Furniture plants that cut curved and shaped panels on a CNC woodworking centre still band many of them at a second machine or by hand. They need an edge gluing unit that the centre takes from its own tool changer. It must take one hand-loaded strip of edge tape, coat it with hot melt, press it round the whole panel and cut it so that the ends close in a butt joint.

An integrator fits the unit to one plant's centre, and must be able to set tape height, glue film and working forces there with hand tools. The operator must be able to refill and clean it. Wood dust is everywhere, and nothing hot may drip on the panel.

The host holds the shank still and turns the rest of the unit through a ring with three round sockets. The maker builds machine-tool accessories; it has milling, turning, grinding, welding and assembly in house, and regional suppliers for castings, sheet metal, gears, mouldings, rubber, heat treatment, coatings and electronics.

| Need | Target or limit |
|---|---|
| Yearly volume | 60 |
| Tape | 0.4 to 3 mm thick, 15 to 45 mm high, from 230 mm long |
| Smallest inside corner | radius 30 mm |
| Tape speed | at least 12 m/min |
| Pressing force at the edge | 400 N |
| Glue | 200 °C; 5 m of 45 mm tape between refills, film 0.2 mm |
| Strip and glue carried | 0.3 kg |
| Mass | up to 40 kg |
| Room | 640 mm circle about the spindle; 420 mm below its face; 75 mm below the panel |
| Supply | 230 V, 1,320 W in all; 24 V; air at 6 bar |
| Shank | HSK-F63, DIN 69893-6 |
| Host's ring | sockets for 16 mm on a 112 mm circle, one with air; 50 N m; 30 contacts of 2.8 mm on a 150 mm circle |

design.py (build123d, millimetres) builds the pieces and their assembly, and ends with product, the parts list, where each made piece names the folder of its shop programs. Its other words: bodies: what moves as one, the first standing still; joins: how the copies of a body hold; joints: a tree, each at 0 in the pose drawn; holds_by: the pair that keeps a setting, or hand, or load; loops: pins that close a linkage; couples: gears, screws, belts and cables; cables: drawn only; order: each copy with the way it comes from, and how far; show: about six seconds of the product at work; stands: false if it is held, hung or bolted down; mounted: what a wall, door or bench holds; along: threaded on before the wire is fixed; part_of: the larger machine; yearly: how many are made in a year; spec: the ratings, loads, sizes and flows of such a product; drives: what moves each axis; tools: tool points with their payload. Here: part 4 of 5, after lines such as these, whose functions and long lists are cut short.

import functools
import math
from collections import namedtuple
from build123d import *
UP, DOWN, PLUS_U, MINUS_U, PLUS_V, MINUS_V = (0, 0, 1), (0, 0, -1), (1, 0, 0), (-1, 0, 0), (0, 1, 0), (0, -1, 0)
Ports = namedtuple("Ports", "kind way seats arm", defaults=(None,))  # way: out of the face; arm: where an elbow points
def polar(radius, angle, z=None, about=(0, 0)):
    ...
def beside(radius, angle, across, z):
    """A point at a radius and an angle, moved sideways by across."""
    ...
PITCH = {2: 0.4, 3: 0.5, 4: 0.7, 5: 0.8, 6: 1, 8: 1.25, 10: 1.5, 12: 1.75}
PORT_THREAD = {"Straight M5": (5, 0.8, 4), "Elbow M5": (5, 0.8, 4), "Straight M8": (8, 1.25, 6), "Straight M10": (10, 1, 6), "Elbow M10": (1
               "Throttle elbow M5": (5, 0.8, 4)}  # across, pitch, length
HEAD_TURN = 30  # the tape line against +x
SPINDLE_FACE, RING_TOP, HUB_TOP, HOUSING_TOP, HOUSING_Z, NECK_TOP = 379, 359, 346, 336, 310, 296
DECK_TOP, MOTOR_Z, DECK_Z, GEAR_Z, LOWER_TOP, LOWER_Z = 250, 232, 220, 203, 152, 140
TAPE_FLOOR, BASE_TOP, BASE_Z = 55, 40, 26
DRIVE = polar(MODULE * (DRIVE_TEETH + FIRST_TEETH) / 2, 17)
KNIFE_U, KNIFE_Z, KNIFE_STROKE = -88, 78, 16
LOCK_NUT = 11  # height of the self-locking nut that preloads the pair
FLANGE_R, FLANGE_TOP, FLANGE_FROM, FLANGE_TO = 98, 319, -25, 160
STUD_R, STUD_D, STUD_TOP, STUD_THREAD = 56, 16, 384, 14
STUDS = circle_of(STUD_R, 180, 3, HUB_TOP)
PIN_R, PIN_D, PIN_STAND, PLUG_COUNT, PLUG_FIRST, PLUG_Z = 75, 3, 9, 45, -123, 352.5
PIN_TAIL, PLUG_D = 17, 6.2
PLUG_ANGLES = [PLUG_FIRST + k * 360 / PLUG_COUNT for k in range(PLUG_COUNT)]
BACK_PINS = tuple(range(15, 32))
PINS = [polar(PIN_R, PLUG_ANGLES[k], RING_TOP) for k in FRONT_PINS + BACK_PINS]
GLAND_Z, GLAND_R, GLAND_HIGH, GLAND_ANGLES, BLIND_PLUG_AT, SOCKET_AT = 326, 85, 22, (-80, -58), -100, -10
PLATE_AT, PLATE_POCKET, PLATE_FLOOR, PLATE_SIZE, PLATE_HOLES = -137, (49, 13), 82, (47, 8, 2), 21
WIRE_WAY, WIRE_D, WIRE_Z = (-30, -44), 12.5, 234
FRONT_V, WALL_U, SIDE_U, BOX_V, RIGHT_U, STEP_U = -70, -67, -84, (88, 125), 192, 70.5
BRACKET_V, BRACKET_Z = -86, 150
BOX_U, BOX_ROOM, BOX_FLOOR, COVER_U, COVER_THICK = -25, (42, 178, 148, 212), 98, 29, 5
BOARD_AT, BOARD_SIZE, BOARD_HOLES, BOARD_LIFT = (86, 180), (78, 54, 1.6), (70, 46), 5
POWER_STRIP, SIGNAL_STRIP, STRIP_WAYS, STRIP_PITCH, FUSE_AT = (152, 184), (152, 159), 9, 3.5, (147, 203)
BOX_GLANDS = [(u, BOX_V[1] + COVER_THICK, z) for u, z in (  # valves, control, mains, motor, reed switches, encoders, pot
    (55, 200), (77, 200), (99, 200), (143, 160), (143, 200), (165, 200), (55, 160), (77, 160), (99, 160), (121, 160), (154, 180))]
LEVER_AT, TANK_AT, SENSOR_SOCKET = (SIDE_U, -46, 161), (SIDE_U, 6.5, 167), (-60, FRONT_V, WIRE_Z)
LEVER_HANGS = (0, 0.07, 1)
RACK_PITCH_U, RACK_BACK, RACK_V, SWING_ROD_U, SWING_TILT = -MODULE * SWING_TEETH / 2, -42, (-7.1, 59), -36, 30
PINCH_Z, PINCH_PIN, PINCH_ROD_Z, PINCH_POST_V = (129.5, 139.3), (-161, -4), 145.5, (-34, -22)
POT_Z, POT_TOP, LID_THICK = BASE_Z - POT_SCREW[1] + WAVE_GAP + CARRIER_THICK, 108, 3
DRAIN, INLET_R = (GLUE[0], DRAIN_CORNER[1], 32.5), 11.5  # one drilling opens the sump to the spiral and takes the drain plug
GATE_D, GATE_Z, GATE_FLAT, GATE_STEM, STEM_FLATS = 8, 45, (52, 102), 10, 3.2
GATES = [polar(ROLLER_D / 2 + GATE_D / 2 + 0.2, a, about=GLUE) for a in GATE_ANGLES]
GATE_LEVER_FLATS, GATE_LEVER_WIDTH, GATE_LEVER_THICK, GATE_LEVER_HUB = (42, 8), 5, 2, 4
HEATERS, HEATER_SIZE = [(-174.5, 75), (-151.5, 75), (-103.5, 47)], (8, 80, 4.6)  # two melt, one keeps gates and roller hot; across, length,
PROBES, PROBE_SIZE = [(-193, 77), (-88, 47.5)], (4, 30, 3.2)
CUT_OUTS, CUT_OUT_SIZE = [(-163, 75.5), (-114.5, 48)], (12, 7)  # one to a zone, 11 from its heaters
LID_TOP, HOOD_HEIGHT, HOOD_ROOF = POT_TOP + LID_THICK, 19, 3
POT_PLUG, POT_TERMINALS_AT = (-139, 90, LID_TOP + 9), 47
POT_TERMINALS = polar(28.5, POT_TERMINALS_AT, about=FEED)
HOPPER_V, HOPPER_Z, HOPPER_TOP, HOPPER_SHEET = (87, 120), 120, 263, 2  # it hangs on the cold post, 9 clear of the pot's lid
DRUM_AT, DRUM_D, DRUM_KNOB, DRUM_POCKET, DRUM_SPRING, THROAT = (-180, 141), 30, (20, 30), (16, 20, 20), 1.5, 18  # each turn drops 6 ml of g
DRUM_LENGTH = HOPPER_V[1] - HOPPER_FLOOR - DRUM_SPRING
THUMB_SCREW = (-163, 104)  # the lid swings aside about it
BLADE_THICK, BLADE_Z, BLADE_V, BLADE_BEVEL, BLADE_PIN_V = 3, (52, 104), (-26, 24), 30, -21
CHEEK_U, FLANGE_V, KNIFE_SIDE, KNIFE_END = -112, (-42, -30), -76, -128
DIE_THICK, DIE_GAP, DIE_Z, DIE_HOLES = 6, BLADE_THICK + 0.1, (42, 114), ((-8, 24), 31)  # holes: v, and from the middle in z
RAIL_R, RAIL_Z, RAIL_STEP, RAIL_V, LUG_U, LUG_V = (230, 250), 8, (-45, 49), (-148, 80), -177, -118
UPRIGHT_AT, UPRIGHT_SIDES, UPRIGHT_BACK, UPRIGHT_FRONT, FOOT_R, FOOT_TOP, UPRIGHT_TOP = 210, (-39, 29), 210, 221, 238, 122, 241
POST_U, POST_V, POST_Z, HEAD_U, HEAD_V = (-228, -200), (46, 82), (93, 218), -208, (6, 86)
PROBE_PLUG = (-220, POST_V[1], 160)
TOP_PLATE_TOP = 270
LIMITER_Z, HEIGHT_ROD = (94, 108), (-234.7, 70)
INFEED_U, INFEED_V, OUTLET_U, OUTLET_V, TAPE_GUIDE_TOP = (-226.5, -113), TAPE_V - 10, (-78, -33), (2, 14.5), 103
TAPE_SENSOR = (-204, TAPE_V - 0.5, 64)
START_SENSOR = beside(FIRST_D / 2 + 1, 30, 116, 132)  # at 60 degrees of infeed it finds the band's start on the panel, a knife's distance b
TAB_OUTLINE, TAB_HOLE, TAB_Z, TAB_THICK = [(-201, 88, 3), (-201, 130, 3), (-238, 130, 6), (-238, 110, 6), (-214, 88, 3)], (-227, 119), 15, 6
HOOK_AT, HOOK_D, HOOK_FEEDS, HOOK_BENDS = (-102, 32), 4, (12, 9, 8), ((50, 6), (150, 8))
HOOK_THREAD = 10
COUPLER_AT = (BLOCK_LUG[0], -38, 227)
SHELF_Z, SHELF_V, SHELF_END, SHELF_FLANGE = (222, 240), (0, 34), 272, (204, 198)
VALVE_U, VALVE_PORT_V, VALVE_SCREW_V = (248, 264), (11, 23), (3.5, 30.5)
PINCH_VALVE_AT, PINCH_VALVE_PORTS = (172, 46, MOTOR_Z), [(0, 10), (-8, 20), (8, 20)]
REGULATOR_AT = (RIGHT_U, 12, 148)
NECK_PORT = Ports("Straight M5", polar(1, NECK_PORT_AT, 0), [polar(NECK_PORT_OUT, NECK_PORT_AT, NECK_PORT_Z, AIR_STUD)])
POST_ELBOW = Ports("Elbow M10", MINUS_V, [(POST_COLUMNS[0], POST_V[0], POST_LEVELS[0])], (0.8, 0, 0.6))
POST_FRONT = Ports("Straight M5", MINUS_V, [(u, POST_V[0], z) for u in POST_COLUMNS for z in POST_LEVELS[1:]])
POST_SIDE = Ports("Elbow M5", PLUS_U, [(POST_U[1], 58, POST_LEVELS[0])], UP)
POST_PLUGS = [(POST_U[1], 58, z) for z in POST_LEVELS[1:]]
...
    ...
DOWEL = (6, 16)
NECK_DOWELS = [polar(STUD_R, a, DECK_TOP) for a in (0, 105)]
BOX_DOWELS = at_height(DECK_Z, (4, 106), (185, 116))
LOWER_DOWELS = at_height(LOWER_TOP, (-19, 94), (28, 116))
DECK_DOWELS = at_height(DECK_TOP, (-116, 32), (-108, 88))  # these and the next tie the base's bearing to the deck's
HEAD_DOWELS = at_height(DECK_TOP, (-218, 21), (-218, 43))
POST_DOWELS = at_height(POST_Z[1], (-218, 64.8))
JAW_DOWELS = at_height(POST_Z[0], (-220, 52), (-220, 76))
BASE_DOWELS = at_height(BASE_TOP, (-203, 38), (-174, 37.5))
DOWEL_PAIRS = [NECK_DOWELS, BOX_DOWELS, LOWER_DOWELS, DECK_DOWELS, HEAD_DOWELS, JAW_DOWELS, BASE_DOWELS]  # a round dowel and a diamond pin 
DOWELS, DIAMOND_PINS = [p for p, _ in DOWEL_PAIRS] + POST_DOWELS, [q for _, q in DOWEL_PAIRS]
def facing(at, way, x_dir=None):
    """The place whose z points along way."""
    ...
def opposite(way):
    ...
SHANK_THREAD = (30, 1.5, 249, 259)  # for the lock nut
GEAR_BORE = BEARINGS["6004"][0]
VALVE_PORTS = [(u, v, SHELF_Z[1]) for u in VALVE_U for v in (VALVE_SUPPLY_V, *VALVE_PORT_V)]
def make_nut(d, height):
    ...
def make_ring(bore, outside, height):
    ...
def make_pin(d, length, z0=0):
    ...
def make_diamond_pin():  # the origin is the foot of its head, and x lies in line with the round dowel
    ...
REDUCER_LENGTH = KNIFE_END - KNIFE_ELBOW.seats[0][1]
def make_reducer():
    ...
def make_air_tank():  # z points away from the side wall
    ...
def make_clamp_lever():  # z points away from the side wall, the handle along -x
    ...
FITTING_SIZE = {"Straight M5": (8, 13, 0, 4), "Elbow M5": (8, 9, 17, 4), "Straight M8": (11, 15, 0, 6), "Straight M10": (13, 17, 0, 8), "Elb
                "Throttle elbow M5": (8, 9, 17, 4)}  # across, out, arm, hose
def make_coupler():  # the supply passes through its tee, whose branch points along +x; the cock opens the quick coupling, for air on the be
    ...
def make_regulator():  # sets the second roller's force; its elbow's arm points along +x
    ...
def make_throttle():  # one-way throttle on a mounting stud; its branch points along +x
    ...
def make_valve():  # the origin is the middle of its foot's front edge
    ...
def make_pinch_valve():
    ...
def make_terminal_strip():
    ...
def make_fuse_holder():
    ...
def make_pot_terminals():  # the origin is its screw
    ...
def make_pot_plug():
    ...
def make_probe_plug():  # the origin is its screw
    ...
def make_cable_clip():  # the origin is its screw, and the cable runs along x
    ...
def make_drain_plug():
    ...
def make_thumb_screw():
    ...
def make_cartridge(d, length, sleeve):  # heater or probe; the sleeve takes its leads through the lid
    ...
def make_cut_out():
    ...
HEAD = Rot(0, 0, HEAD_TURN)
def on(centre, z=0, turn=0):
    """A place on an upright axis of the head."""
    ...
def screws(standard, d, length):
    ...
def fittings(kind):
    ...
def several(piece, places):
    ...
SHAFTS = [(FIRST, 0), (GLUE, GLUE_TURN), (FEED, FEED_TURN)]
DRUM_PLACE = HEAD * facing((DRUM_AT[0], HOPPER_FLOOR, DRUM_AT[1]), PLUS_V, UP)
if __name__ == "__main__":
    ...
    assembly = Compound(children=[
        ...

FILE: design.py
        HEAD * facing((KNIFE_U, KNIFE_END, KNIFE_ELBOW.seats[0][2]), MINUS_V) * make_reducer(),  # Reducer-1
        HEAD * facing(TANK_AT, MINUS_U, UP) * make_air_tank(),  # Air tank-1
        HEAD * facing(LEVER_AT, MINUS_U, LEVER_HANGS) * make_clamp_lever(),  # Clamp lever-1
        HEAD * facing(COUPLER_AT, MINUS_U, UP) * make_coupler(),  # Coupler-1
        HEAD * facing(REGULATOR_AT, PLUS_U, UP) * make_regulator(),  # Regulator-1
        *several(make_throttle(), [HEAD * facing(at, MINUS_U, branch) for at, branch in THROTTLES]),  # Throttle
        *several(make_valve(), [on((u, SHELF_V[0]), SHELF_Z[1]) for u in VALVE_U]),  # Valve
        on(PINCH_VALVE_AT, MOTOR_Z) * make_pinch_valve(),  # Pinch valve-1
        *several(make_pin(5, 4, -4), [HEAD * facing(p, way) for p, way in MANIFOLD_PLUGS] + [HEAD * facing(p, PLUS_U) for p in POST_PLUGS]),  # Gallery plug
        *several(make_cartridge(*HEATER_SIZE), [on(p, POT_TOP) for p in HEATERS]),  # Heater
        *several(make_cartridge(*PROBE_SIZE), [on(p, POT_TOP) for p in PROBES]),  # Probe
        *several(make_cut_out(), [on(p, POT_TOP) for p in CUT_OUTS]),  # Cut-out
        on(POT_TERMINALS, LID_TOP, POT_TERMINALS_AT) * make_pot_terminals(),  # Pot terminals-1
        HEAD * facing(POT_PLUG, PLUS_V) * make_pot_plug(),  # Pot plug-1
        HEAD * facing(PROBE_PLUG, PLUS_V) * make_probe_plug(),  # Probe plug-1
        HEAD * facing(DRAIN, PLUS_V) * make_drain_plug(),  # Drain plug-1
        DRUM_PLACE * Pos(0, 0, DRUM_LENGTH) * make_ring(21, 29, DRUM_SPRING),  # Drum spring-1
        on(THUMB_SCREW, HOPPER_TOP + HOPPER_SHEET) * make_thumb_screw(),  # Thumb screw-1
        *several(make_ring(6.4, 12, HOPPER_V[0] - POST_V[1]), [HEAD * facing((u, POST_V[1], z), PLUS_V) for u, _, z in HOPPER_SCREWS.seats]),  # Hopper spacer
        *several(make_cable_clip(), [HEAD * facing(*clip) for clip in CLIPS]),  # Cable clip
        *several(make_pin(8, 30, -30), [HEAD * facing(TAPE_SENSOR, PLUS_V), HEAD * facing(START_SENSOR, DOWN)]),  # Tape sensor
        *several(make_nut(8, 4), [HEAD * facing((TAPE_SENSOR[0], INFEED_V, TAPE_SENSOR[2]), MINUS_V), on(START_SENSOR, LOWER_TOP)]),  # Sensor nut
        *several(make_terminal_strip(), [HEAD * facing((u, BOX_FLOOR, z), PLUS_V) for u, z in (POWER_STRIP, SIGNAL_STRIP)]),  # Terminal strip
        HEAD * facing((FUSE_AT[0], BOX_FLOOR, FUSE_AT[1]), PLUS_V) * make_fuse_holder(),  # Fuse-1
        *several(make_ring(4.3, 9, LUG_THICK), [HEAD * facing(earth.seats[0], earth.way) for earth in EARTHS]),  # Earth lug
        *several(make_ring(6.4, 12, BASE_Z - TAB_Z - TAB_THICK), [on(p, TAB_Z + TAB_THICK) for p in TAB_SCREWS.seats]),  # Tab spacer
        *several(make_ring(3.2, 6, BOARD_LIFT), [HEAD * facing((u, BOX_FLOOR, z), PLUS_V) for u, _, z in BOARD_SCREWS.seats]),  # Board spacer
        on(HEIGHT_ROD, RAIL_STEP[1] + 105) * make_pin(5, 115, -115),  # Height rod-1
        *several(make_nut(5, 2.5), [on(HEIGHT_ROD, z) for z in (RAIL_STEP[1], LIMITER_Z[0] - 2.5, LIMITER_Z[1])] + [on(p, BRACKET_Z - 2.5) for p in JACK_SCREWS.seats]),  # Thin nut M5
        *several(make_nut(4, 3.2), [on(p, LID_TOP + GATE_LEVER_THICK) for p in GATES]),  # Nut M4
        on(POST_SCREW.seats[0], TOP_PLATE_TOP) * make_ring(8.4, 16, 1.6),  # Washer M8-1
        HEAD * facing(STOP_SCREW.seats[0], MINUS_U) * make_ring(6.4, 12, 1.6),  # Washer M6-1
        *several(make_pin(*DOWEL), [on(p, p[2] - DOWEL[1] / 2) for p in DOWELS]),  # Dowel
        *several(make_diamond_pin(), [HEAD * facing(q, DOWN if q in BOX_DOWELS else UP, tuple(Vector(p) - Vector(q))) for p, q in DOWEL_PAIRS]),  # Diamond pin
        *fittings("Straight M5"),  # Straight M5
        *fittings("Elbow M5"),  # Elbow M5
        *fittings("Throttle elbow M5"),  # Throttle elbow M5
        *fittings("Straight M8"),  # Straight M8
        *fittings("Hexagon plug"),  # Hexagon plug
        *fittings("Straight M10"),  # Straight M10
        *fittings("Elbow M10"),  # Elbow M10
        *screws("ISO4762", 3, 12),  # Screw M3x12
        *screws("ISO4762", 3, 25),  # Screw M3x25
        *screws("ISO4762", 4, 6),  # Screw M4x6
        *screws("ISO4762", 4, 8),  # Screw M4x8
        *screws("ISO4762", 4, 10),  # Screw M4x10
        *screws("ISO4762", 4, 12),  # Screw M4x12
        *screws("ISO4762", 4, 16),  # Screw M4x16
        *screws("ISO4762", 4, 20),  # Screw M4x20
        *screws("ISO4762", 4, 25),  # Screw M4x25
        *screws("ISO4762", 4, 30),  # Screw M4x30
        *screws("ISO4762", 5, 8),  # Screw M5x8
        *screws("ISO4762", 5, 16),  # Screw M5x16
        *screws("ISO4762", 5, 20),  # Screw M5x20
        *screws("ISO4762", 5, 25),  # Screw M5x25
        *screws("ISO4762", 5, 35),  # Screw M5x35
        *screws("ISO4762", 6, 10),  # Screw M6x10
        *screws("ISO4762", 6, 16),  # Screw M6x16
        *screws("ISO4762", 6, 20),  # Screw M6x20
        *screws("ISO4762", 6, 25),  # Screw M6x25
        *screws("ISO4762", 6, 30),  # Screw M6x30
        *screws("ISO4762", 6, 35),  # Screw M6x35
        *screws("ISO4762", 6, 40),  # Screw M6x40
        *screws("ISO4762", 6, 70),  # Screw M6x70
        *screws("ISO4762", 6, 100),  # Screw M6x100
        *screws("ISO4762", 8, 16),  # Screw M8x16
        *screws("ISO4762", 8, 20),  # Screw M8x20
        *screws("ISO4762", 8, 25),  # Screw M8x25
        *screws("ISO4762", 8, 30),  # Screw M8x30
        *screws("ISO4762", 8, 35),  # Screw M8x35
        *screws("ISO4762", 8, 65),  # Screw M8x65
        *screws("ISO10642", 4, 20),  # Countersunk screw M4x20
        *screws("ISO10642", 5, 12),  # Countersunk screw M5x12
        *screws("ISO4017", 6, 16),  # Bolt M6x16
        *screws("ISO4017", 12, 65),  # Bolt M12x65
        *screws("ISO7045", 2, 5),  # Pan screw M2x5
        *screws("ISO7380", 3, 6),  # Button screw M3x6
        *screws("ISO7380", 3, 8),  # Button screw M3x8
        *screws("ISO7380", 4, 8),  # Button screw M4x8
        *screws("ISO7380", 4, 10),  # Button screw M4x10
    ])


# ================================================================ product
ALUMINIUM, STEEL, ALLOY, STAINLESS, BRONZE, TOOL_STEEL, LAMINATE = ("aluminium 6061-T6", "steel C45", "alloy steel 42CrMo4", "stainless steel 304", "phosphor bronze",
                                                                    "tool steel O1", "phenolic laminate")
BRIGHT, BLACKENED, BLACK, PLATED, RED = "aluminium", "blackened steel", "black plastic", "chrome", "#c4503a rubber"
DARK_ANODISED, BLACK_ANODISED, OLIVE_ANODISED, GREY_NICKEL = "#463b36 anodised aluminium", "#1f1f22 anodised aluminium", "#786c55 anodised aluminium", "#77706b nickel"
MADE = [  # material, finish, pieces
    (ALUMINIUM, BRIGHT, ["Neck", "Deck", "Lower deck", "Front wall", "Side wall", "Bracket", "Box cover", "First core", "Small core", "Cylinder stand", "Terminal hood", "Hopper",
                         "Knife block", "Base", "Rail block", "Upright", "Upright arm", "Jaw", "Post", "Head block", "Top plate", "Infeed guide", "Outlet guide",
                         "Infeed post", "Manifold", "Valve shelf"]),
    (ALUMINIUM, "#4c4846 paint", ["Glue pot"]),  # PTFE-coated
    (ALUMINIUM, DARK_ANODISED, ["Coupling housing"]),
    (ALUMINIUM, BLACK_ANODISED, ["Air block", "Spacer ring", "Arm spacer"]),
    (ALUMINIUM, OLIVE_ANODISED, ["Curved guide", "Height limiter"]),
    (ALUMINIUM, "#6a6664 anodised aluminium", ["Junction box"]),
    ("aluminium 5052-H32", BRIGHT, ["Rating plate", "Hopper cover", "Hopper lid"]),
    ("case-hardening steel 16MnCr5", "steel", ["Shank"]),
    (STEEL, BLACKENED, ["Collar", "Swing arm", "Pinch lever", "Stop sleeve"]),
    (STEEL, GREY_NICKEL, ["Rail"]),
    (STEEL, "steel", ["Bearing sleeve", "Retaining ring", "Idler spacer", "Roller spacer", "Pinch post", "Glue gate"]),
    ("mild steel S235", "zinc steel", ["Rest tab", "Rest pad"]),
    (ALLOY, BLACKENED, ["Drive stud"]),
    (ALLOY, "steel", ["Drive gear", "First gear", "Roller gear", "Feed gear", "Idler gear", "Roller shaft", "Glue roller", "Feed roller", "Swing sleeve", "Rack", "Support disc"]),
    (TOOL_STEEL, "steel", ["Die", "Blade"]),
    (STAINLESS, "stainless steel", ["Pot lid", "Pot carrier", "Gate lever", "Flare plate", "Hook"]),
    ("stainless spring steel 301", "stainless steel", ["Presser leaf"]),
    (BRONZE, "bronze", ["Die spacer", "Rack guide", "Glue bush"]),
    ("brass C360", "brass", ["End washer", "Dosing drum"]),
    ("brass C360", "silver", ["Contact pin"]),
    (LAMINATE, "#4a372e plastic", ["Contact ring"]),
    ("PTFE", "white plastic", ["Heat barrier"]),
    ("silicone", RED, ["First tyre", "Small tyre"]),
    ("FR4", "green plastic", ["Valve board"]),
]
pieces = {name: {"folder": name.lower().replace(" ", "_"), "material": material, "finish": finish} for material, finish, names in MADE for name in names}
pieces["Presser leaf"]["flexible"] = True


def thread(male, d, pitch, start, end):
    return {"male": male, "d": d, "pitch": pitch, "from": list(start), "to": list(end)}


def stud(d, pitch, length):
    return thread(True, d, pitch, (0, 0, 0), (0, 0, -length))


def socket(d, at, way, depth, pitch=None):
    return thread(False, d, pitch or PITCH[d], at, Vector(at) + Vector(way) * depth)


def buy(names, what, finish=None, grams=None, material="steel", threads=()):
    for name in names if isinstance(names, list) else [names]:
        pieces[name] = {"bought": what, **({"finish": finish} if finish else {}), **({"grams": grams, "material": material} if grams else {}), **({"threads": list(threads)} if threads else {})}


pieces["Drive stud"]["threads"] = [stud(10, PITCH[10], STUD_THREAD)]
pieces["Coupling housing"]["threads"] = [socket(10, p, DOWN, STUD_THREAD + 2) for p in STUDS]
pieces["Hook"]["threads"] = [thread(True, HOOK_D, PITCH[HOOK_D], (0, 0, HOOK_THREAD), (0, 0, 0))]
pieces["Top plate"]["threads"] = [socket(HOOK_D, (*HOOK_AT, TOP_PLATE_TOP), DOWN, HOOK_THREAD + 1)]
pieces["Shank"]["threads"] = [thread(True, *SHANK_THREAD[:2], (0, 0, SHANK_THREAD[3]), (0, 0, SHANK_THREAD[2]))]
pieces["Bracket"]["threads"] = [socket(5, (u, v, BRACKET_Z), UP, 8.5) for u, v, _ in JACK_SCREWS.seats]
pieces["Rail"]["threads"] = [socket(5, (*HEIGHT_ROD, RAIL_STEP[1]), DOWN, 11.4)]
pieces["Glue gate"]["threads"] = [thread(True, 4, PITCH[4], (0, 0, POT_TOP - GATE_Z + GATE_STEM), (0, 0, POT_TOP - GATE_Z + 1.2))]
SCREW_NAMES = {"ISO4762": "Screw", "ISO4017": "Bolt", "ISO10642": "Countersunk screw", "ISO7380": "Button screw", "ISO7045": "Pan screw"}
# The screws in turning shafts, the roller axles, the swing rod and the hook go in with thread locker; the air stud and the blanking screws with sealant
for group in SCREWS:
    buy(f"{SCREW_NAMES[group.standard]} M{group.d}x{group.length}", f"{group.standard} M{group.d}x{group.length}", "steel" if group.d == 2 else BLACKENED)

for kind, (d, pitch, length) in PORT_THREAD.items():
    buy(kind, f"air fitting, {kind}, 10 bar", PLATED if FITTING_SIZE[kind][3] else BLACKENED, {5: 6, 8: 10, 10: 20}[d] if FITTING_SIZE[kind][3] else 9, "brass", [stud(d, pitch, length)])
pieces[SWING_THROTTLES.kind]["bought"] += ", 0 to 40 l/min both ways"
for size in ("608", "6001", "6004", "6804"):
    buy([f"Inner ring {size}", f"Outer ring {size}"], f"BEARING {size}")  # all sealed
buy(["Inner ring 6005", "Outer ring 6005"], "high-temperature ball bearing 6005-2Z C4, 25 x 47 x 12, stabilised and greased for 250 C", "steel", 40)
buy(["Inner ring 6809", "Outer ring 6809"], "sealed ball bearing 6809, 45 x 58 x 7", "steel", 20)
buy(["Inner ring 7006", "Outer ring 7006"], "angular contact ball bearing 7006, 30 x 55 x 13", "steel", 58)
FREEWHEEL = "sprag freewheel bearing CSK20, 20 x 47 x 14, 50 N m"
buy("Freewheel inner", FREEWHEEL, "steel", 35)
buy("Freewheel outer", FREEWHEEL, "steel", 85)
buy("Distance ring", "distance ring 20 x 26 x 7", "steel", 12)
buy("Needle bearing", "sealed needle bearing HK1012-RS, 10 x 14 x 12", "steel", 5)
buy("Roller axle", "shoulder screw ISO 7379 10 x 60, M8", BLACKENED, 50, threads=[stud(8, PITCH[8], 13)])
buy("Lever pivot", "shoulder screw ISO 7379 10 x 40, M8", BLACKENED, 38, threads=[stud(8, PITCH[8], 13)])
buy("Pot screw", "shoulder screw ISO 7379 8 x 8, M6", BLACKENED, 11, threads=[stud(6, PITCH[6], 11)])
buy("Leaf stop", "shoulder screw ISO 7379 4 x 8, M3", BLACKENED, 2, threads=[stud(3, PITCH[3], 7)])
buy("Wave washer", "DIN137 M8")
buy("Wave spring", "wave spring washer 34 x 41, 3 high when free", "steel", 1.5)
buy("Drum spring", "wave spring washer 21 x 29, 3 high when free", "steel", 1)
buy(["Tab spacer", "Hopper spacer"], "spacer sleeve 6.4 x 12 x 5", "zinc steel", 3)
buy("Lock nut", "self-locking shaft nut GUK 6 with nylon insert, M30 x 1.5", "steel", 60, threads=[socket(30, (0, 0, 0), UP, LOCK_NUT, 1.5)])
buy("Lip seal", "rotary shaft lip seal 35 x 47 x 7", "black rubber", 9, "rubber NBR")
buy("Ball plunger", "spring ball plunger M8 x 16", "steel", 4, threads=[thread(True, 8, PITCH[8], (0, 0, 17), (0, 0, 1.5))])
buy("Air seal", "ORING 6x1.5")
buy("Valve seal", "ORING 3x1")
buy("Ring plug", "blanking plug for a 6.2 hole", BLACK, 0.3, "PA6")
buy("Gland", "GLAND M12", "grey plastic")
buy("Blind plug", "slotted blind plug M12 x 1.5", "#d8d0bc plastic", 2, "PA6", [stud(12, 1.5, 6)])
buy("Service socket", "round test socket 24 V in a housing, with cap", "#3a3432 plastic", 60, "PA6-GF30", [socket(4, (93, t, FLANGE_TOP), UP, 9) for t in (-9, 9)])
buy("Wire bush", "cable bush M16 x 1.5", PLATED, 12, "brass", [stud(16, 1.5, 6)])
buy("Sensor socket", "sensor cable socket M8, 4 poles", BLACK, 5, "PA6", [stud(8, PITCH[8], 6)])
buy("Sensor plug", "sensor cable splitter block, 24 V", BLACK, 25, "PA6")
MOTOR = "worm gear motor 230 V 320 W, 40:1, with encoder 1250 ppr"
buy("Motor case", MOTOR, "black paint", 3000, "aluminium", [socket(5, (u - DRIVE[0], v - DRIVE[1], 0), UP, 11) for u, v, _ in MOTOR_SCREWS.seats])
buy("Motor output", MOTOR, "steel", 150, threads=[socket(6, (0, 0, CLUTCH_Z + 0.3 - MOTOR_Z), UP, 17)])
buy("Clutch hub", "friction torque limiter 24 N m", "steel", 90, threads=[thread(True, GEAR_BORE, 1, (0, 0, GEAR_Z), (0, 0, CLUTCH_Z))])
buy("Clutch nut", "friction torque limiter 24 N m", "steel", 36, threads=[socket(GEAR_BORE, (0, 0, CLUTCH_Z + 1), UP, GEAR_Z - CLUTCH_Z - 1, 1)])
buy("Clutch washer", "washer ISO 7093 M6", "steel", 3)
buy("Shaft washer", "washer ISO 7093 M8", "steel", 6)
buy("Foot washer", "washer ISO 7093 M5", "steel", 1.5)
buy("Gear key", "parallel key DIN 6885 A 6 x 6 x 16", "steel", 4)
buy("Core key", "parallel key DIN 6885 A 5 x 5 x 25", "steel", 5)
buy("Shim", "shim washer DIN 988 20 x 26 x 1", "steel", 2)
buy("Encoder case", "magnetic encoder 24 V, 1024 ppr", BLACK, 30, "aluminium")
buy("Encoder wheel", "magnetic encoder 24 V, 1024 ppr", "steel", 10)
SWING, PINCHER, CUTTER = ("air cylinder, bore 20, stroke 50, 6 bar, with reed switches", "compact air cylinder, bore 20, stroke 5, 6 bar",
                          "flat tandem air cylinder, 2 x 36, stroke 16, 6 bar, with reed switches")
buy("Swing cylinder", SWING, "#3b302c paint", 150, "aluminium",
    [thread(True, 16, 1.5, (0, 0, 0), (0, 0, 11)), *(socket(10, (12, 0, v - FRONT_V), MINUS_U, 7, 1) for _, v, _ in SWING_PORTS.seats)])
buy("Swing rod", SWING, PLATED, 40, threads=[thread(True, 6, 1, (0, 0, RACK_V[0] - FRONT_V), (0, 0, RACK_V[0] - FRONT_V + 10))])
buy("Pinch cylinder", PINCHER, BRIGHT, 80, "aluminium",
    [*(socket(4, (s * 11, 0, s * 11), MINUS_V, 10) for s in (-1, 1)), *(socket(5, (-16, v - PINCH_POST_V[0], z - PINCH_ROD_Z), PLUS_U, 5) for _, v, z in PINCH_ELBOWS.seats)])
buy("Pinch rod", PINCHER, PLATED, 35)
buy("Knife cylinder", CUTTER, "#35322f paint", 380, "aluminium",
    [*(socket(6, (0, 0, z), MINUS_V, 13) for z in (-20, 20)),
     socket(5, Vector(KNIFE_FRONT.seats[0]) - Vector(KNIFE_U, FLANGE_V[0], KNIFE_Z), DOWN, 4.6),
     socket(12, (0, KNIFE_END - FLANGE_V[0], KNIFE_ELBOW.seats[0][2] - KNIFE_Z), PLUS_V, 9, 1.5)])
buy("Knife rod", CUTTER, PLATED, 90, threads=[socket(BLADE_SCREW.d, (-DIE_GAP / 2, BLADE_PIN_V - FLANGE_V[0], 0), MINUS_U, 4.4)])
buy("Reducer", "air fitting, extension M12 x 1.5 to M5, 10 bar", PLATED, 35, "brass", [stud(12, 1.5, 7), socket(5, (0, 0, REDUCER_LENGTH), DOWN, 5)])
buy("Pinch pin", "ISO2338 5x20")
buy("Dowel", "ISO2338 6x16")
buy("Diamond pin", "diamond locating pin 6 x 18, hardened and ground, shank r6, head f7", "steel", 3)
buy("Air tank", "flat air reservoir 0.1 l, 10 bar", "black paint", 210, "aluminium", [stud(8, PITCH[8], 10), socket(5, (TANK_PORT.seats[0][2] - TANK_AT[2], 0, 32), DOWN, 5)])
buy("Clamp lever", "adjustable clamping lever M6 x 26", BLACK, 40, "PA6-GF30", [stud(6, 1, 26)])
buy("Coupler", "self-sealing quick air coupling with cock, on a tee, M10 x 1", "steel", 110, threads=[stud(10, 1, 4)])
buy("Regulator", "in-line air pressure regulator 1 to 6 bar with return flow and elbow, M10 x 1", PLATED, 70, "brass", [stud(10, 1, 6)])
buy("Throttle", "one-way air throttle, push-in, M5 stud", PLATED, 18, "brass", [stud(5, PITCH[5], 4)])
buy("Valve", "5/2 solenoid valve 24 V 2 W with plug", BLACK, 95, "aluminium", [socket(3, (0, v, 0), UP, 9) for v in VALVE_SCREW_V])
buy("Pinch valve", "5/2 in-line solenoid valve 24 V 2 W", BLACK, 45, "aluminium")
buy("Gallery plug", "sealing plug M5", "steel", 0.6, threads=[stud(5, PITCH[5], 4)])
buy("Heater", "cartridge heater 230 V 330 W, 8 x 80", "stainless steel", 22, "stainless steel")
buy("Probe", "temperature probe Pt100, 4 x 30", "stainless steel", 3, "stainless steel")
buy("Cut-out", "thermal cut-out 230 C, 250 V 10 A, M4 stud, reset by hand", "steel", 5, threads=[stud(4, PITCH[4], 6)])
buy("Pot terminals", "ceramic terminal block, 3 ways, 250 V 10 A", "white plastic", 6, "ceramic")
buy("Pot plug", "keyed round plug and socket M12 x 1.5, 3 poles and earth, 250 V 12 A, with cable clamp, for 200 C", "stainless steel", 28, "stainless steel", [stud(12, 1.5, 7)])
buy("Probe plug", "keyed plug and socket for two Pt100, 3 poles", BLACK, 8, "PA6-GF30")
buy("Drain plug", "sealing plug M12 x 1.5 with hexagon socket", "steel", 6, threads=[stud(12, 1.5, 7)])
buy("Thumb screw", "knurled thumb screw DIN 653 M4 x 10", "steel", 6, threads=[stud(4, PITCH[4], 10)])
buy("Cable clip", "cable clip for 6, with eye for M6", BLACK, 0.6, "PA6")
buy("Tape sensor", "optical sensor M8 x 1, 24 V", PLATED, 12, "brass", [stud(8, 1, 30)])
buy("Sensor nut", "thin nut M8 x 1", PLATED, 3, "brass", [socket(8, (0, 0, 0), UP, 4, 1)])
buy("Terminal strip", "terminal block, 9 ways, 250 V 10 A", "grey plastic", 20, "PA6")
buy("Fuse", "fuses T 4 A and T 2 A 250 V, 5 x 20, in a covered two-pole holder", BLACK, 12, "PA6")
buy("Earth lug", "crimped ring terminal M4", "silver", 0.4, "copper")
buy("Board spacer", "spacer sleeve 3.2 x 6 x 5", "white plastic", 0.2, "PA6")
buy("Height rod", "ROD M5x115", "steel")
buy("Thin nut M5", "ISO4035 M5", BLACKENED)
buy("Nut M4", "ISO4032 M4")
buy("Washer M8", "ISO7089 M8", BLACKENED)
buy("Washer M6", "ISO7089 M6", BLACKENED)


def world(point):
    """A point or a direction of the head in the frame of the product."""
    return [round(c, 4) for c in Vector(point).rotate(Axis.Z, HEAD_TURN)]


def copies(group):
    """The names of a group of screws or fittings."""
    if isinstance(group, Ports):
        name, kin = group.kind, [f for f in FITTINGS if f.kind == group.kind]
    else:
        name, kin = f"{SCREW_NAMES[group.standard]} M{group.d}x{group.length}", [s for s in SCREWS if (s.standard, s.d, s.length) == (group.standard, group.d, group.length)]
    before = sum(len(other.seats) for other in kin[:kin.index(group)])
    return [f"{name}-{before + k + 1}" for k in range(len(group.seats))]


def numbered(name, *numbers):
    return [f"{name}-{k}" for k in numbers]


def rings(size, k=1):
    return [f"Inner ring {size}-{k}", f"Outer ring {size}-{k}"]


def dowels(points):
    return [f"Dowel-{DOWELS.index(p) + 1}" if p in DOWELS else f"Diamond pin-{DIAMOND_PINS.index(p) + 1}" for p in points]


def put(names, way=None, travel=40):
    return {"put": names if isinstance(names, list) else [names], **({"from": world(way), "travel": travel} if way else {})}


def fasten(*groups):
    return [put(copies(g), g.way, 10) if isinstance(g, Ports) else put(copies(g), opposite(g.way), g.length + g.sink + 2) for g in groups]


def built(name, steps, way, travel):
    return [{"group": name, "steps": steps}, put("@" + name, way, travel)]


def covered(core, rubber):
    return [put(core), put(rubber, UP, 80)]


def small_roller(k):
    return [*covered(f"Small core-{k}", f"Small tyre-{k}"), put(f"Needle bearing-{2 * k - 1}", DOWN), put(f"Needle bearing-{2 * k}", UP), put(f"Roller axle-{k}", DOWN, 90)]


def geared(k, gear):
    return [put(f"Gear key-{k}", polar(1, SHAFTS[k - 1][1], 0), 10), put(gear, UP, 50), put(f"Shim-{k}", UP, 30)]


freewheel = ["Freewheel inner-1", "Freewheel outer-1"]
junction_box = [
    put("Junction box-1"), put(numbered("Board spacer", 1, 2, 3, 4), PLUS_V), put("Valve board-1", PLUS_V), *fasten(BOARD_SCREWS), put([*numbered("Terminal strip", 1, 2), "Fuse-1"], PLUS_V),
    put("Earth lug-1", PLUS_V), *fasten(TERMINAL_SCREWS, BOX_EARTH), put("Box cover-1", PLUS_V), *fasten(COVER_SCREWS), put(numbered("Gland", *range(3, len(BOX_GLANDS) + 3)), PLUS_V)]
glue_pot = [
    put("Glue pot-1"), put("Glue bush-1", UP, 90), put("Drain plug-1", PLUS_V), put(numbered("Glue gate", 1, 2), UP, 70),
    put(numbered("Heater", 1, 2, 3) + numbered("Probe", 1, 2) + numbered("Cut-out", 1, 2), UP, 85), put("Pot lid-1", UP, 20), *fasten(LID_SCREW),
    put(numbered("Gate lever", 1, 2), UP), put(numbered("Nut M4", 1, 2), UP), put(["Pot terminals-1", "Earth lug-2"], UP), *fasten(POT_TERMINAL_SCREW, POT_EARTH),
    *built("hood", [put("Terminal hood-1"), put("Pot plug-1", PLUS_V)], UP, 25), *fasten(HOOD_SCREWS), put("Pot carrier-1", DOWN), *fasten(CARRIER_SCREWS), put("Heat barrier-1", UP, 120)]
hopper = [
    put(numbered("Hopper spacer", 1, 2), PLUS_V), put("Hopper-1", PLUS_V), *fasten(HOPPER_SCREWS), put("Dosing drum-1", PLUS_V), put("Drum spring-1", PLUS_V), put("Hopper cover-1", PLUS_V),
    *fasten(HOPPER_COVER_SCREWS), put("Hopper lid-1", UP), put("Thumb screw-1", UP)]
knife = [
    put("Knife block-1"), put(["Knife cylinder-1", "Knife rod-1"], MINUS_V), *fasten(KNIFE_CYLINDER_SCREWS), put("Die-1", PLUS_V, 80), put(numbered("Die spacer", 1, 2), PLUS_U),
    put("Die-2", PLUS_U), *fasten(DIE_SCREWS), put("Blade-1", PLUS_V, 70), *fasten(BLADE_SCREW), put("Reducer-1", MINUS_V), *fasten(KNIFE_ELBOW, KNIFE_FRONT)]
base = [
    put("Base-1"), put(rings("6001"), UP), put(dowels(BASE_DOWELS), UP), put(numbered("Tab spacer", 1, 2), DOWN), put("Rest tab-1", DOWN), *fasten(TAB_SCREWS),
    *built("knife", knife, UP, 90), *fasten(KNIFE_SCREWS),
    *built("outlet", [put("Outlet guide-1"), put("Presser leaf-1", MINUS_U), *fasten(LEAF_SCREWS), put("Leaf stop-1", PLUS_V)], PLUS_U, 50), *fasten(OUTLET_SCREWS),
    put("Infeed guide-1", UP, 90), *fasten(INFEED_SCREWS), put("Tape sensor-1", MINUS_V), put("Sensor nut-1", MINUS_V), put("Pinch post-1", UP, 90), *fasten(PIVOT_SCREW),
    *built("pinch lever", [put("Pinch lever-1"), *built("pinch roller", small_roller(2), DOWN, 20)], UP, 90), put("Lever pivot-1", UP, 60),
    *built("pinch stand", [put("Cylinder stand-1"), put(["Pinch cylinder-1", "Pinch rod-1"], MINUS_V, 50), *fasten(PINCH_CYLINDER_SCREWS, PINCH_ELBOWS),
                           put(numbered("Throttle", 1, 2), MINUS_U)], UP, 130),
    *fasten(STAND_SCREWS), put("Pinch pin-1", UP), *built("jaw", [put("Jaw-1"), put(dowels(JAW_DOWELS), UP)], UP, 90),
    *built("post", [put("Post-1"), put(dowels(POST_DOWELS), UP), put(numbered("Gallery plug", 3, 4), PLUS_U), *fasten(POST_SIDE), put("Probe plug-1", PLUS_V), *fasten(PROBE_PLUG_SCREW)], UP, 40),
    *fasten(JAW_SCREWS)]
neck = [
    put("Neck-1"), *built("collar", [put("Collar-1"), put("Lip seal-1", DOWN)], UP, 10), *fasten(COLLAR_SCREWS), put("Shank-1", UP, 130), put("Ball plunger-1", PLUS_U, 60),
    put(rings("7006", 2), DOWN, 90), put("Bearing sleeve-1", DOWN, 80), put(rings("7006", 1), DOWN), put("Lock nut-1", DOWN), put("Retaining ring-1", DOWN), *fasten(NECK_PORT)]
housing = [
    put("Coupling housing-1"), put("Earth lug-3", UP), *fasten(DISC_EARTH), put("Service socket-1", UP), *fasten(SOCKET_SCREWS),
    put("Rating plate-1", polar(1, PLATE_AT, 0)), *fasten(PLATE_SCREWS),
    put("Blind plug-1", polar(1, BLIND_PLUG_AT, 0)), *(put(f"Gland-{k + 1}", polar(1, a, 0)) for k, a in enumerate(GLAND_ANGLES))]
contact_ring = [
    put("Contact ring-1"), put(numbered("Contact pin", *range(1, len(PINS) + 1)), UP), *(put(f"Ring plug-{k + 1}", polar(1, a, 0), 8) for k, a in enumerate(PLUG_ANGLES))]
order = [
    put("Deck-1"), put(["Wire bush-1", "Sensor socket-1"], MINUS_V), put(dowels(NECK_DOWELS + DECK_DOWELS), UP), put(dowels(BOX_DOWELS), DOWN), *(put(rings("6004", k), UP) for k in (1, 2, 3)),
    put("Idler spacer-1", DOWN), *built("idler", [put("Idler gear-1"), put(rings("608"), DOWN)], DOWN, 20), *fasten(IDLER_SCREW),
    put(["Motor case-1", "Motor output-1"], UP, 70), *fasten(MOTOR_SCREWS),
    *built("clutch", [put("Clutch hub-1"), put("Drive gear-1", DOWN), put("Clutch nut-1", DOWN)], DOWN, 40), put("Clutch washer-1", DOWN), *fasten(CLUTCH_BOLT),
    *built("first shaft", [put("Roller shaft-1"), *geared(1, "First gear-1")], DOWN, 60),
    *built("glue shaft", [put("Glue roller-1"), put(rings("6005"), UP, 110), *geared(2, "Roller gear-1")], DOWN, 60),
    *built("feed shaft", [put("Feed roller-1"), *built("feed gear", [put("Feed gear-1"), put(freewheel, DOWN)], UP, 50), put("Distance ring-1", UP)], DOWN, 60),
    put(numbered("Shaft washer", 1, 2), UP), *fasten(FIRST_SCREW, GLUE_SCREW), put(["Encoder case-1", "Encoder wheel-1"], UP), put("Wave spring-1", UP),
    *built("swing sleeve", [put("Swing sleeve-1"), put(rings("6804", 1), UP, 60), put("Roller spacer-1", UP, 60), put(rings("6804", 2), UP), put(rings("6809"), DOWN)], DOWN, 170),
    *built("junction box", junction_box, DOWN, 40), *fasten(BOX_SCREWS, BOX_END_SCREW),
    *built("manifold", [put("Manifold-1"), *fasten(ROW_ELBOWS, SWING_THROTTLES, ROW_STRAIGHTS, MANIFOLD_ELBOW, MANIFOLD_FRONT, MANIFOLD_UNDER, MANIFOLD_BLANKS), put("Regulator-1", PLUS_U),
                        *(put(f"Gallery plug-{k + 1}", way) for k, (_, way) in enumerate(MANIFOLD_PLUGS))], DOWN, 90),
    *fasten(MANIFOLD_SCREWS),
    {"group": "front wall", "steps": [put("Front wall-1"), put(["Swing cylinder-1", "Swing rod-1"], MINUS_V, 80), put("Rack-1", PLUS_V), *fasten(SWING_PORTS)]},
    {"put": ["@front wall"], "path": [[0, 0, -14], world((0, -140, 0))]}, *fasten(WALL_SCREWS),
    *built("side wall", [put("Side wall-1"), put("Rack guide-1", PLUS_U), *fasten(RACK_GUIDE_SCREWS), put("Air tank-1", MINUS_U, 12), *fasten(TANK_PORT),
                         put("Cable clip-1", UP), *fasten(LEDGE_CLIP_SCREW)], DOWN, 190), put("Clamp lever-1", MINUS_U),
    *built("lower deck", [put("Lower deck-1"), put(dowels(LOWER_DOWELS), UP), put("Tape sensor-2", UP), put("Sensor nut-2", UP)], DOWN, 130),
    *fasten(LOWER_WALL_SCREWS, LOWER_SIDE_SCREWS, LOWER_BOX_SCREWS),
    put("Bracket-1", DOWN, 160), *fasten(BRACKET_SIDE_SCREWS, BRACKET_WALL_SCREWS),
    *(step for k, screw in enumerate(copies(JACK_SCREWS)) for step in built(f"jack {k + 1}", [put(screw), put(f"Thin nut M5-{k + 4}", UP)], DOWN, 20)),
    put("Swing arm-1", DOWN, 110), *fasten(SWING_SCREWS), *built("second roller", small_roller(1), DOWN, 110), put("Core key-1", PLUS_U),
    *built("first roller", covered("First core-1", "First tyre-1"), DOWN, 90), put("Support disc-1", DOWN), put("End washer-1", DOWN), *fasten(SUPPORT_SCREW),
    *built("base", base, DOWN, 250), put("Foot washer-1", DOWN), *fasten(FEED_SCREW, STRUT_SCREW),
    *built("rail", [put("Rail-1"), put("Rest pad-1", DOWN), *fasten(PAD_SCREWS), put("Stop sleeve-1", PLUS_U), put("Washer M6-1", PLUS_U), *fasten(STOP_SCREW)], DOWN, 50),
    put("Rail block-1", UP), *fasten(RAIL_DEEP_SCREW, RAIL_FLUSH_SCREW, RAIL_LOW_SCREW, RAIL_HIGH_SCREW),
    {"put": ["Curved guide-1"], "path": [[0, 0, 17], world(polar(90, UPRIGHT_AT, 0))]}, *fasten(GUIDE_BOLT, RAIL_BLOCK_SCREW),
    put("Flare plate-1", UP, 60), *fasten(FLARE_SCREWS), put("Infeed post-1", UP, 70), *fasten(INFEED_POST_SCREW),
    put("Height rod-1", UP), put("Thin nut M5-1", UP, 110), put("Thin nut M5-2", UP, 70), put("Height limiter-1", UP, 150), put("Thin nut M5-3", UP, 50),
    *fasten(POST_ELBOW, POST_FRONT, POST_BLANKS),
    *built("head block", [put("Head block-1"), put(dowels(HEAD_DOWELS), UP), put("Cable clip-2", PLUS_U), put("Cable clip-3", PLUS_U), *fasten(HEAD_CLIP_SCREW)], UP, 40), *fasten(HEAD_SCREW),
    put("Top plate-1", UP), put("Washer M8-1", UP), *fasten(TOP_SCREWS, TOP_HEAD_SCREW, POST_SCREW), put("Hook-1", UP),
    put("Upright-1", UP), *fasten(FOOT_SCREWS), put(numbered("Arm spacer", 1, 2), UP), put("Upright arm-1", UP), *fasten(UPRIGHT_SCREWS, SPACER_SCREWS),
    put("Sensor plug-1", UP), *fasten(PLUG_SCREWS),
    put("Air block-1", MINUS_V), *fasten(BLOCK_SCREWS, BLOCK_ELBOW, BLOCK_FRONT, BLOCK_END, BLOCK_TOP, LUG_ELBOW),
    put("Coupler-1", MINUS_U, 8),
    *built("valves", [put("Valve shelf-1"), put(numbered("Valve seal", *range(1, len(VALVE_PORTS) + 1)), UP), put(numbered("Valve", 1, 2), UP), *fasten(VALVE_SCREWS)], PLUS_U, 40),
    *fasten(SHELF_SCREWS, SHELF_UNDER, SHELF_SUPPLY),
    put("Pinch valve-1", UP), *fasten(PINCH_VALVE_SCREWS),
    *built("neck", neck, UP, 40), put("Air seal-1", UP, 110), put("Spacer ring-1", UP, 120), put("Air seal-2", UP, 100), *built("housing", housing, UP, 100), *fasten(NECK_BOLTS),
    put(numbered("Drive stud", 1, 2, 3), UP), *built("contact ring", contact_ring, UP, 75), *fasten(RING_SCREWS),
    *hopper, *built("glue pot", glue_pot, DOWN, 140), put(numbered("Wave washer", 1, 2, 3), DOWN), put(numbered("Pot screw", 1, 2, 3), DOWN)]


def all_put(steps):
    return [name for step in steps for name in (all_put(step["steps"]) if "group" in step else step["put"]) if not name.startswith("@")]


shank = ["Shank-1", "Inner ring 7006-1", "Inner ring 7006-2", "Lock nut-1"]
moving = {
    "drive gear": ["Drive gear-1", "Motor output-1", "Clutch hub-1", "Clutch nut-1", "Clutch washer-1", *copies(CLUTCH_BOLT)],
    "first roller": ["Roller shaft-1", "First gear-1", "Gear key-1", "Shim-1", "Inner ring 6004-1", "Shaft washer-1", "Inner ring 6804-1", "Inner ring 6804-2", "Roller spacer-1",
                     "Core key-1", "First core-1", "First tyre-1", "Support disc-1", "End washer-1", *copies(FIRST_SCREW), *copies(SUPPORT_SCREW)],
    "glue roller": ["Glue roller-1", "Roller gear-1", "Gear key-2", "Shim-2", "Inner ring 6004-2", "Shaft washer-2", "Inner ring 6005-1", *copies(GLUE_SCREW)],
    "idler": ["Idler gear-1", "Outer ring 608-1"],
    "feed roller": ["Feed roller-1", "Feed gear-1", *freewheel, "Distance ring-1", "Inner ring 6004-3", "Inner ring 6001-1", "Foot washer-1", *copies(FEED_SCREW), "Encoder wheel-1"],
    "swing arm": ["Swing sleeve-1", "Swing arm-1", "Outer ring 6804-1", "Outer ring 6804-2", "Inner ring 6809-1", "Roller axle-1", *copies(SWING_SCREWS)],
    "second roller": ["Small core-1", "Small tyre-1", *numbered("Needle bearing", 1, 2)],
    "rack": ["Rack-1", "Swing rod-1"],
    "pinch lever": ["Pinch lever-1", "Roller axle-2"],
    "pinch roller": ["Small core-2", "Small tyre-2", *numbered("Needle bearing", 3, 4)],
    "pinch rod": ["Pinch rod-1", "Pinch pin-1"],
    "knife": ["Blade-1", "Knife rod-1", *copies(BLADE_SCREW)],
    "dosing drum": ["Dosing drum-1"],
}
head = [name for name in all_put(order) if name not in shank and not any(name in body for body in moving.values())]
DOWEL_HOMES = {"Deck-1": NECK_DOWELS + BOX_DOWELS + DECK_DOWELS, "Lower deck-1": LOWER_DOWELS, "Head block-1": HEAD_DOWELS, "Post-1": POST_DOWELS, "Jaw-1": JAW_DOWELS, "Base-1": BASE_DOWELS}
pressed = [  # each shaft is held along its axis by one bearing; the other slides in its seat
    *((f"Contact pin-{k + 1}", "Contact ring-1") for k in range(len(PINS))), *((f"Ring plug-{k + 1}", "Contact ring-1") for k in range(PLUG_COUNT)),
    *((dowel, home) for home, points in DOWEL_HOMES.items() for dowel in dowels(points)), *((f"Outer ring 6004-{k}", "Deck-1") for k in (1, 2)),
    ("Inner ring 7006-1", "Shank-1"), ("Inner ring 7006-2", "Shank-1"), ("Inner ring 6004-3", "Feed roller-1"), ("Freewheel inner-1", "Feed roller-1"), ("Freewheel outer-1", "Feed gear-1"),
    ("Inner ring 6005-1", "Glue roller-1"), ("Inner ring 6004-1", "Roller shaft-1"), ("Inner ring 6004-2", "Glue roller-1"), ("Outer ring 6001-1", "Base-1"), ("Outer ring 608-1", "Idler gear-1"),
    ("Inner ring 6809-1", "Swing sleeve-1"), ("Glue bush-1", "Glue pot-1"), ("Lip seal-1", "Collar-1"),
    *((f"Inner ring 6804-{k}", "Roller shaft-1") for k in (1, 2)), *((f"Outer ring 6804-{k}", "Swing sleeve-1") for k in (1, 2)),
    ("Pinch pin-1", "Pinch rod-1"), *((f"Needle bearing-{k}", f"Small core-{(k + 1) // 2}") for k in (1, 2, 3, 4))]


def hinge(name, moves, centre, z, carrier="head", **more):
    return {"name": name, "type": "hinge", "on": carrier, "moves": moves, "at": world((*centre, z)), "axis": list(UP), **more}


def slide(name, moves, at, travel):
    return {"name": name, "type": "slide", "on": "head", "moves": moves, "at": world(at), "axis": world(PLUS_V), "range": travel}


def port(ports, k=0):
    """A point just inside a fitting's mouth."""
    at, way = mouth(ports, k)[0]
    return world(at - way)


def air(inlet, outlet):
    return {"of": "air", "bar": 6, "in": inlet, "out": outlet, "bore": 2.4}


RACK_RATIO = math.radians(RACK_PITCH_U)
LOOM = [(-132, -3, 234, 90), (-114, -12, 260, 90), (-80, -43, 265, 80), (-52, -71, 266, 45), (-4, -88, 275, 5), (52, -72, 278, 0), (102, -43, 277, 0), (142, -27, 275, 0), (175, -33, 268, 0)]  # u, v, z, roll
LOOM_PITCH, TIES = 5.6, (3, 4, 8)
SLEEVE = [(-222, 101, 117), (-243, 123, 126)]  # heat sleeve on a probe's lead

COUPLER_BRANCH = Vector(COUPLER_AT) + Vector(-30, 0, 23)
HOSE, GREY, CREAM, MAINS, EARTH = "black rubber", "#77736f rubber", "#d9cdb4 silicone", "#6e2f38 rubber", "#b8c030 silicone"
HOT_BLACK, HOT_GREY = "#1c1c1c silicone", "#77736f silicone"
POWER_CORE, SIGNAL_CORE = 1.7, 1.1


def heading(points, k):
    here = Vector(points[k])
    return ((here - Vector(points[max(k - 1, 0)])).normalized() if k else Vector()) + ((Vector(points[k + 1]) - here).normalized() if k + 1 < len(points) else Vector())


def in_loom(k, across, up):
    """A point in the loom's section at its k-th place, and the loom's way there."""
    way = heading([p[:3] for p in LOOM], k).normalized()
    side = way.cross(Vector(UP)).normalized().rotate(Axis((0, 0, 0), way), LOOM[k][3])
    return Vector(LOOM[k][:3]) + side * across + side.cross(way) * up, way


def loom(column, row, first=0):
    return [in_loom(k, (column - 0.5) * LOOM_PITCH, (row - 1.5) * LOOM_PITCH)[0] for k in range(first, len(LOOM))]


def end_at(point, way):
    return [(Vector(point), Vector(way).normalized())]


def mouth(ports, k=0):
    """Where a hose leaves a fitting."""
    _, out, arm, _ = FITTING_SIZE[ports.kind]
    way = Vector(ports.arm or ports.way).normalized()
    return end_at(Vector(ports.seats[k]) + Vector(ports.way) * out + way * (arm - 1), way)


def gland(at, way):
    return [(Vector(at) + Vector(way) * reach, Vector(way)) for reach in (-8, GLAND_HIGH)]


def box_gland(k):
    return gland(BOX_GLANDS[k], PLUS_V)


def lead(d, finish, start, via, end):
    """A hose or cable. Each end lists points and ways from the inside outward."""
    points = [start[-1][0], *via, end[-1][0]]
    through = [*start, *((p, heading(points, k + 1)) for k, p in enumerate(via)), *((p, -way) for p, way in end[::-1])]
    return {"d": d, "finish": finish, "through": [["head", world(p), world(way.normalized())] for p, way in through]}


def tie(d, middle, across, up):
    """A cable tie round a bundle; across and up reach from its middle to the band."""
    ring = [Vector(middle) + Vector(across) * a + Vector(up) * b for a, b in ((1, 0), (0.9, 0.75), (0, 1), (-0.9, 0.75), (-1, 0), (-0.9, -0.75), (0, -1), (0.9, -0.75))]
    return lead(d, HOSE, end_at(ring[0], up), ring[1:], end_at(ring[0], -Vector(up)))


def loom_tie(k):
    middle = in_loom(k, 0, 0)[0]
    return tie(2.5, middle, in_loom(k, 1.25 * LOOM_PITCH, 0)[0] - middle, in_loom(k, 0, 2.25 * LOOM_PITCH)[0] - middle)


def pin_tail(k):
    return end_at(polar(PIN_R, PLUG_ANGLES[k], RING_TOP - PIN_TAIL), DOWN)


def down_the_neck(k, du, dv):
    """From a contact pin through the wire way into the deck."""
    u, v, inward = WIRE_WAY[0] + du, WIRE_WAY[1] + dv, Vector(-WIRE_WAY[0], -WIRE_WAY[1], -50)
    along = [end_at(polar(PIN_R - 4, a, 334), polar(1, a - 90, 0))[0] for a in range(PLUG_FIRST + 16, round(PLUG_ANGLES[k]) - 8, 16)][::-1] if k > 2 else []
    return pin_tail(k) + along + end_at((u + 0.2 * WIRE_WAY[0], v + 0.2 * WIRE_WAY[1], 326), inward) + end_at((u, v, 314), DOWN) + end_at((u, v, WIRE_Z + 8), DOWN)


def to_sensor_socket(k):
    return [(Vector(SENSOR_SOCKET) + Vector(du, dv, 1.3 * k - 2), Vector(way)) for du, dv, way in ((0, 6, PLUS_V), (0, 20, PLUS_V), (6, 26, PLUS_U), (22, 26, PLUS_U))]


def clip(k, aside=(0, 0, 0)):
    """The two ends of a cable's way through a clip."""
    place = facing(*CLIPS[k])
    return [(place * Pos(along, *CLIP_LOOP)).position + Vector(aside) for along in (-7, 7)]


def probe_wire(k):
    """From a contact pin down the neck, out of the deck's front and through two clips to the probes' plug."""
    du, (a, b) = 3 * (k - 1), polar(1.5, 90 + 120 * k)
    start = down_the_neck(PROBE_PINS[k], du, -2) + [(Vector(WIRE_WAY[0] + du, v, WIRE_Z), Vector(MINUS_V)) for v in (WIRE_WAY[1] - 10, FRONT_V - 5)]
    front = [(-48 + 4 * k, -87 - 4 * k, 226 - k), (-68, -76 - 4 * k, 229 + k), (-78 + a, -52 + a, 231 + b)]
    left = [(-150, -24 + a, 226 + b), (-197 + a, -6, 218 + b), *clip(2, (a, 0, b))[::-1], (-201 + a, 42, 223 + b), (-201 + a, 70, 226 + b), (-194 + du, 84.5, 213), (-195 + du, 84.5, 194), (-207, 84.5, 187 - du)]
    return lead(2.5, CREAM, start, [*front, *clip(0, (0, a, b))[::-1], *left], end_at((PROBE_PLUG[0] - du, PROBE_PLUG[1] + 3, PROBE_PLUG[2] + 16), UP))


def heater(k, side):
    return end_at((HEATERS[k][0], HEATERS[k][1] + 1.2 * side, LID_TOP + 1), UP)


def cut_out(k, side):
    return end_at((CUT_OUTS[k][0] + 3 * side, CUT_OUTS[k][1], POT_TOP + CUT_OUT_SIZE[1]), UP)


def pot_terminal(way, reach):
    return end_at((Pos(*POT_TERMINALS, LID_TOP) * Rot(0, 0, POT_TERMINALS_AT) * Pos(reach, 6 * way, 9)).position, UP)


def pot_pole(du, dz):
    return end_at(Vector(POT_PLUG) + Vector(du, -7, dz), MINUS_V)


def in_hood(start, via, end, finish=CREAM):
    return lead(POWER_CORE, finish, start, [(u, v, LID_TOP + 12) for u, v in via], end)


def probe(k):
    return end_at((*PROBES[k], LID_TOP + 1), UP)


def probe_plug(side):
    return end_at(Vector(PROBE_PLUG) + Vector(2.5 * side, 12, 11), PLUS_V)


def pinch_port(k):
    return end_at(Vector(PINCH_VALVE_AT) + Vector(7, *PINCH_VALVE_PORTS[k]), PLUS_U)


def throttle(k, at_branch):
    at, branch = THROTTLES[k]
    return end_at(Vector(at) + Vector(-15, 0, 0) + Vector(branch) * 21, branch) if at_branch else end_at(Vector(at) + Vector(-32, 0, 0), MINUS_U)


def splitter(radius, across, way):
    return end_at(beside(radius, UPRIGHT_AT, across, DECK_TOP + 7), polar(1, UPRIGHT_AT + way, 0))


def channel_core(d, k, start, angle, to):
    """A core along the wire channel of the coupling housing, to the gland at that angle."""
    count = round(abs(to - angle) / 15)
    via = [polar(67 + 2 * (k % 4), angle + (to - angle) * (n + 0.5) / count, 321 + 2 * (k // 4)) for n in range(count)]
    return lead(d, GREY, start, via, inside(to))


def box_core(d, k, to):
    u, v, z = BOX_GLANDS[k]
    return lead(d, GREY, end_at((u, v - 8, z), MINUS_V), [], end_at(to, PLUS_V))


def on_board(du, dz):
    return BOARD_AT[0] + du, BOX_FLOOR + BOARD_LIFT + BOARD_SIZE[2] + 7, BOARD_AT[1] + dz


def terminal(strip_at, k, side):
    return strip_at[0] + (k - (STRIP_WAYS - 1) / 2) * STRIP_PITCH, BOX_FLOOR + 15, strip_at[1] + 6 * side


def fuse(side, pole):
    return FUSE_AT[0] + 9 * side, BOX_FLOOR + 15, FUSE_AT[1] + 3.7 * pole


def lug(earth, aside):
    """Where a wire leaves an earth lug."""
    return end_at(Vector(earth.seats[0]) + Vector(aside) * 4.4, opposite(earth.way))


def inside(angle):
    return end_at(polar(GLAND_R - 8, angle, GLAND_Z), polar(-1, angle, 0))


def pin_angle(k):
    return PLUG_ANGLES[k] - 360 * (k < 0)


EARTH_PIN, MAINS_PINS = -8, (-7, -6, -5, -4, -1, 0, 1, 2)  # neutral, two zones, earth; three phases, screen: 27 mm of creepage or more to the nearest low-voltage pin
PROBE_PINS, SENSOR_PINS, CONTROL_PINS = (5, 6, 7), (8, *BACK_PINS[:3]), BACK_PINS[1:]
# Supply, all through the 30 contact pins, which the spindle's or the rack's socket covers before they go live. The host's stop button cuts every rail and vents the air.
#   230 V, switched in the live by the host (2 pins): red cable -> fuse -> pot cable and plug -> the zone's cut-out -> melting zone (2.9 A) or gate zone (1.4 A) -> neutral (1 pin).
#   230 V 2.5 A peak from the host's drive (3 pins, and the screen): red cable -> power strip -> motor cable. Earth (2 pins): coupling housing; red cable -> junction box -> motor and pot.
#   24 V 1 A (2 pins): grey cable -> valve board (fuse, diodes) -> three valves of 85 mA (3 pins), tape encoder (2 pins), reed switches of swing and knife (4 pins).
#   Motor encoder (5 pins, and 0 V): its own cable -> signal strip -> grey cable. One Pt100 to a zone (3 pins): probe plug -> pale wires.
#   Tape sensor and start sensor (2 pins, and 24 V): splitter -> sensor socket -> wire channel.
#   Air, 6 bar: hollow drive stud -> neck -> post -> air block -> manifold, with the tank -> valves. At rest their front outlets draw back the second roller and the knife, and the pinch is open.
cables = [
    lead(8, HOSE, mouth(SWING_PORTS, 1),  # second roller back
         [(6, -109, 245), (43, -91, 260), (77, -75, 265), (116, -59, 261), (137, -55, 257), (186, -59, 242), (197, -58, 213), (187, -63, 178), (174, -46, 161)], mouth(MANIFOLD_FRONT)),
    lead(8, HOSE, mouth(SWING_PORTS, 0),  # second roller on
         [(7, -94, 249), (44, -81, 260), (75, -66, 262), (108, -46, 261), (149, -28, 257), (184, -33, 249), (200, -36, 241), (221, -33, 219), (266, 5, 191)], end_at(Vector(REGULATOR_AT) + Vector(81, 0, 19), UP)),
    lead(6, HOSE, end_at(COUPLER_BRANCH, UP), [(144, -41, 273), (136, -34, 295), (117, -19, 297)], mouth(BLOCK_TOP)),  # supply from the coupler's tee to the gallery
    lead(6, HOSE, mouth(POST_ELBOW),  # supply to the coupler's tee
         [(-189, 28, 218), (-175, 11, 223), (-152, 4, 223), *loom(1, 1), (193, -42, 252), (210, -51, 200), (221, -59, 164), (200, -65, 150), (179, -65, 166)], mouth(LUG_ELBOW)),
    lead(6, HOSE, mouth(BLOCK_ELBOW), [(113, -27, 275), (142, -12, 271), (169, -6, 271), (196, -9, 261), (213, -18, 243), (210, -19, 222)], mouth(MANIFOLD_ELBOW)),  # supply to the manifold
    lead(4, CREAM, mouth(NECK_PORT),  # supply from the neck
         [(-84, -28, 274), (-108, -2, 265), (-128, 6, 243), (-160, 2, 238), (-192, -1, 237), *clip(1), (-198, 43, 234)], mouth(POST_SIDE)),
    lead(4, HOSE, mouth(ROW_STRAIGHTS, 0), [(258, 59, 216), (275, 49, 228)], mouth(SHELF_SUPPLY)),  # supply to the valves
    lead(4, HOSE, mouth(ROW_ELBOWS, 0), [(141, -12, 188), (157, -38, 180), (181, -38, 186), (198, -19, 216), (205, 1, 245), (198, 35, 246)], pinch_port(0)),  # supply to the pinch valve
    lead(4, HOSE, mouth(SHELF_UNDER, 0), [(258, -9, 173), (227, -27, 164), (182, -55, 145), (156, -43, 148), (143, -11, 154)], mouth(SWING_THROTTLES, 1)),  # valve to second roller back
    lead(4, HOSE, mouth(SHELF_UNDER, 1),  # valve to second roller on
         [(241, 14, 193), (202, -34, 188), (175, -62, 154), (155, -55, 148), (140, -30, 156), (141, 11, 174)], mouth(SWING_THROTTLES, 0)),
    lead(4, HOSE, mouth(SHELF_UNDER, 3), [(256, 12, 186), (215, -35, 179), (183, -63, 143), (157, -55, 137), (141, -27, 148), (140, 9, 163)], mouth(ROW_ELBOWS, 1)),  # valve to cut
    lead(4, HOSE, mouth(KNIFE_ELBOW),  # cut
         [(-81, -162, 124), (-72, -136, 135), (-66, -87, 133), (-75, -47, 132), (-94, -24, 127), (-120, -22, 134), (-126, -12, 171), (-130, -1, 206), *loom(1, 0), (197, -29, 244), (209, -22, 215), (224, 8, 185), (223, 43, 172)], mouth(ROW_STRAIGHTS, 1)),
    lead(4, HOSE, mouth(KNIFE_FRONT),  # knife back
         [(-57, -43, 120), (-63, -29, 130), (-108, -35, 141), (-119, -31, 151), (-127, -19, 173), (-135, -6, 215), *loom(1, 2), (194, -42, 259), (216, -47, 218), (236, -42, 190), (252, -22, 175), (262, 2, 183)], mouth(SHELF_UNDER, 2)),
    lead(4, HOSE, mouth(POST_FRONT, 2), [(-177, 3, 207), (-146, -7, 227), *loom(0, 3), (195, -28, 260), (202, -16, 251), (200, 13, 255)], pinch_port(1)),  # pinch, from the valve
    lead(4, HOSE, mouth(POST_FRONT, 3), [(-199, 13, 173), (-170, -3, 197), *loom(0, 2), (199, -26, 252), (208, -6, 246), (203, 30, 255)], pinch_port(2)),  # release, from the valve
    lead(4, HOSE, mouth(POST_FRONT, 0), [(-228, -11, 166), (-222, -23, 160)], throttle(0, False)),  # pinch, to its throttle
    lead(4, HOSE, mouth(POST_FRONT, 1), [(-228, -10, 153), (-222, -23, 147)], throttle(1, False)),  # release, to its throttle
    lead(4, HOSE, throttle(0, True), [(-191, -42, 200), (-188, -73, 201), (-185, -91, 172)], mouth(PINCH_ELBOWS, 1)),  # pinch
    lead(4, HOSE, throttle(1, True), [(-187, -44, 98), (-180, -72, 102), (-182, -80, 124)], mouth(PINCH_ELBOWS, 0)),  # release
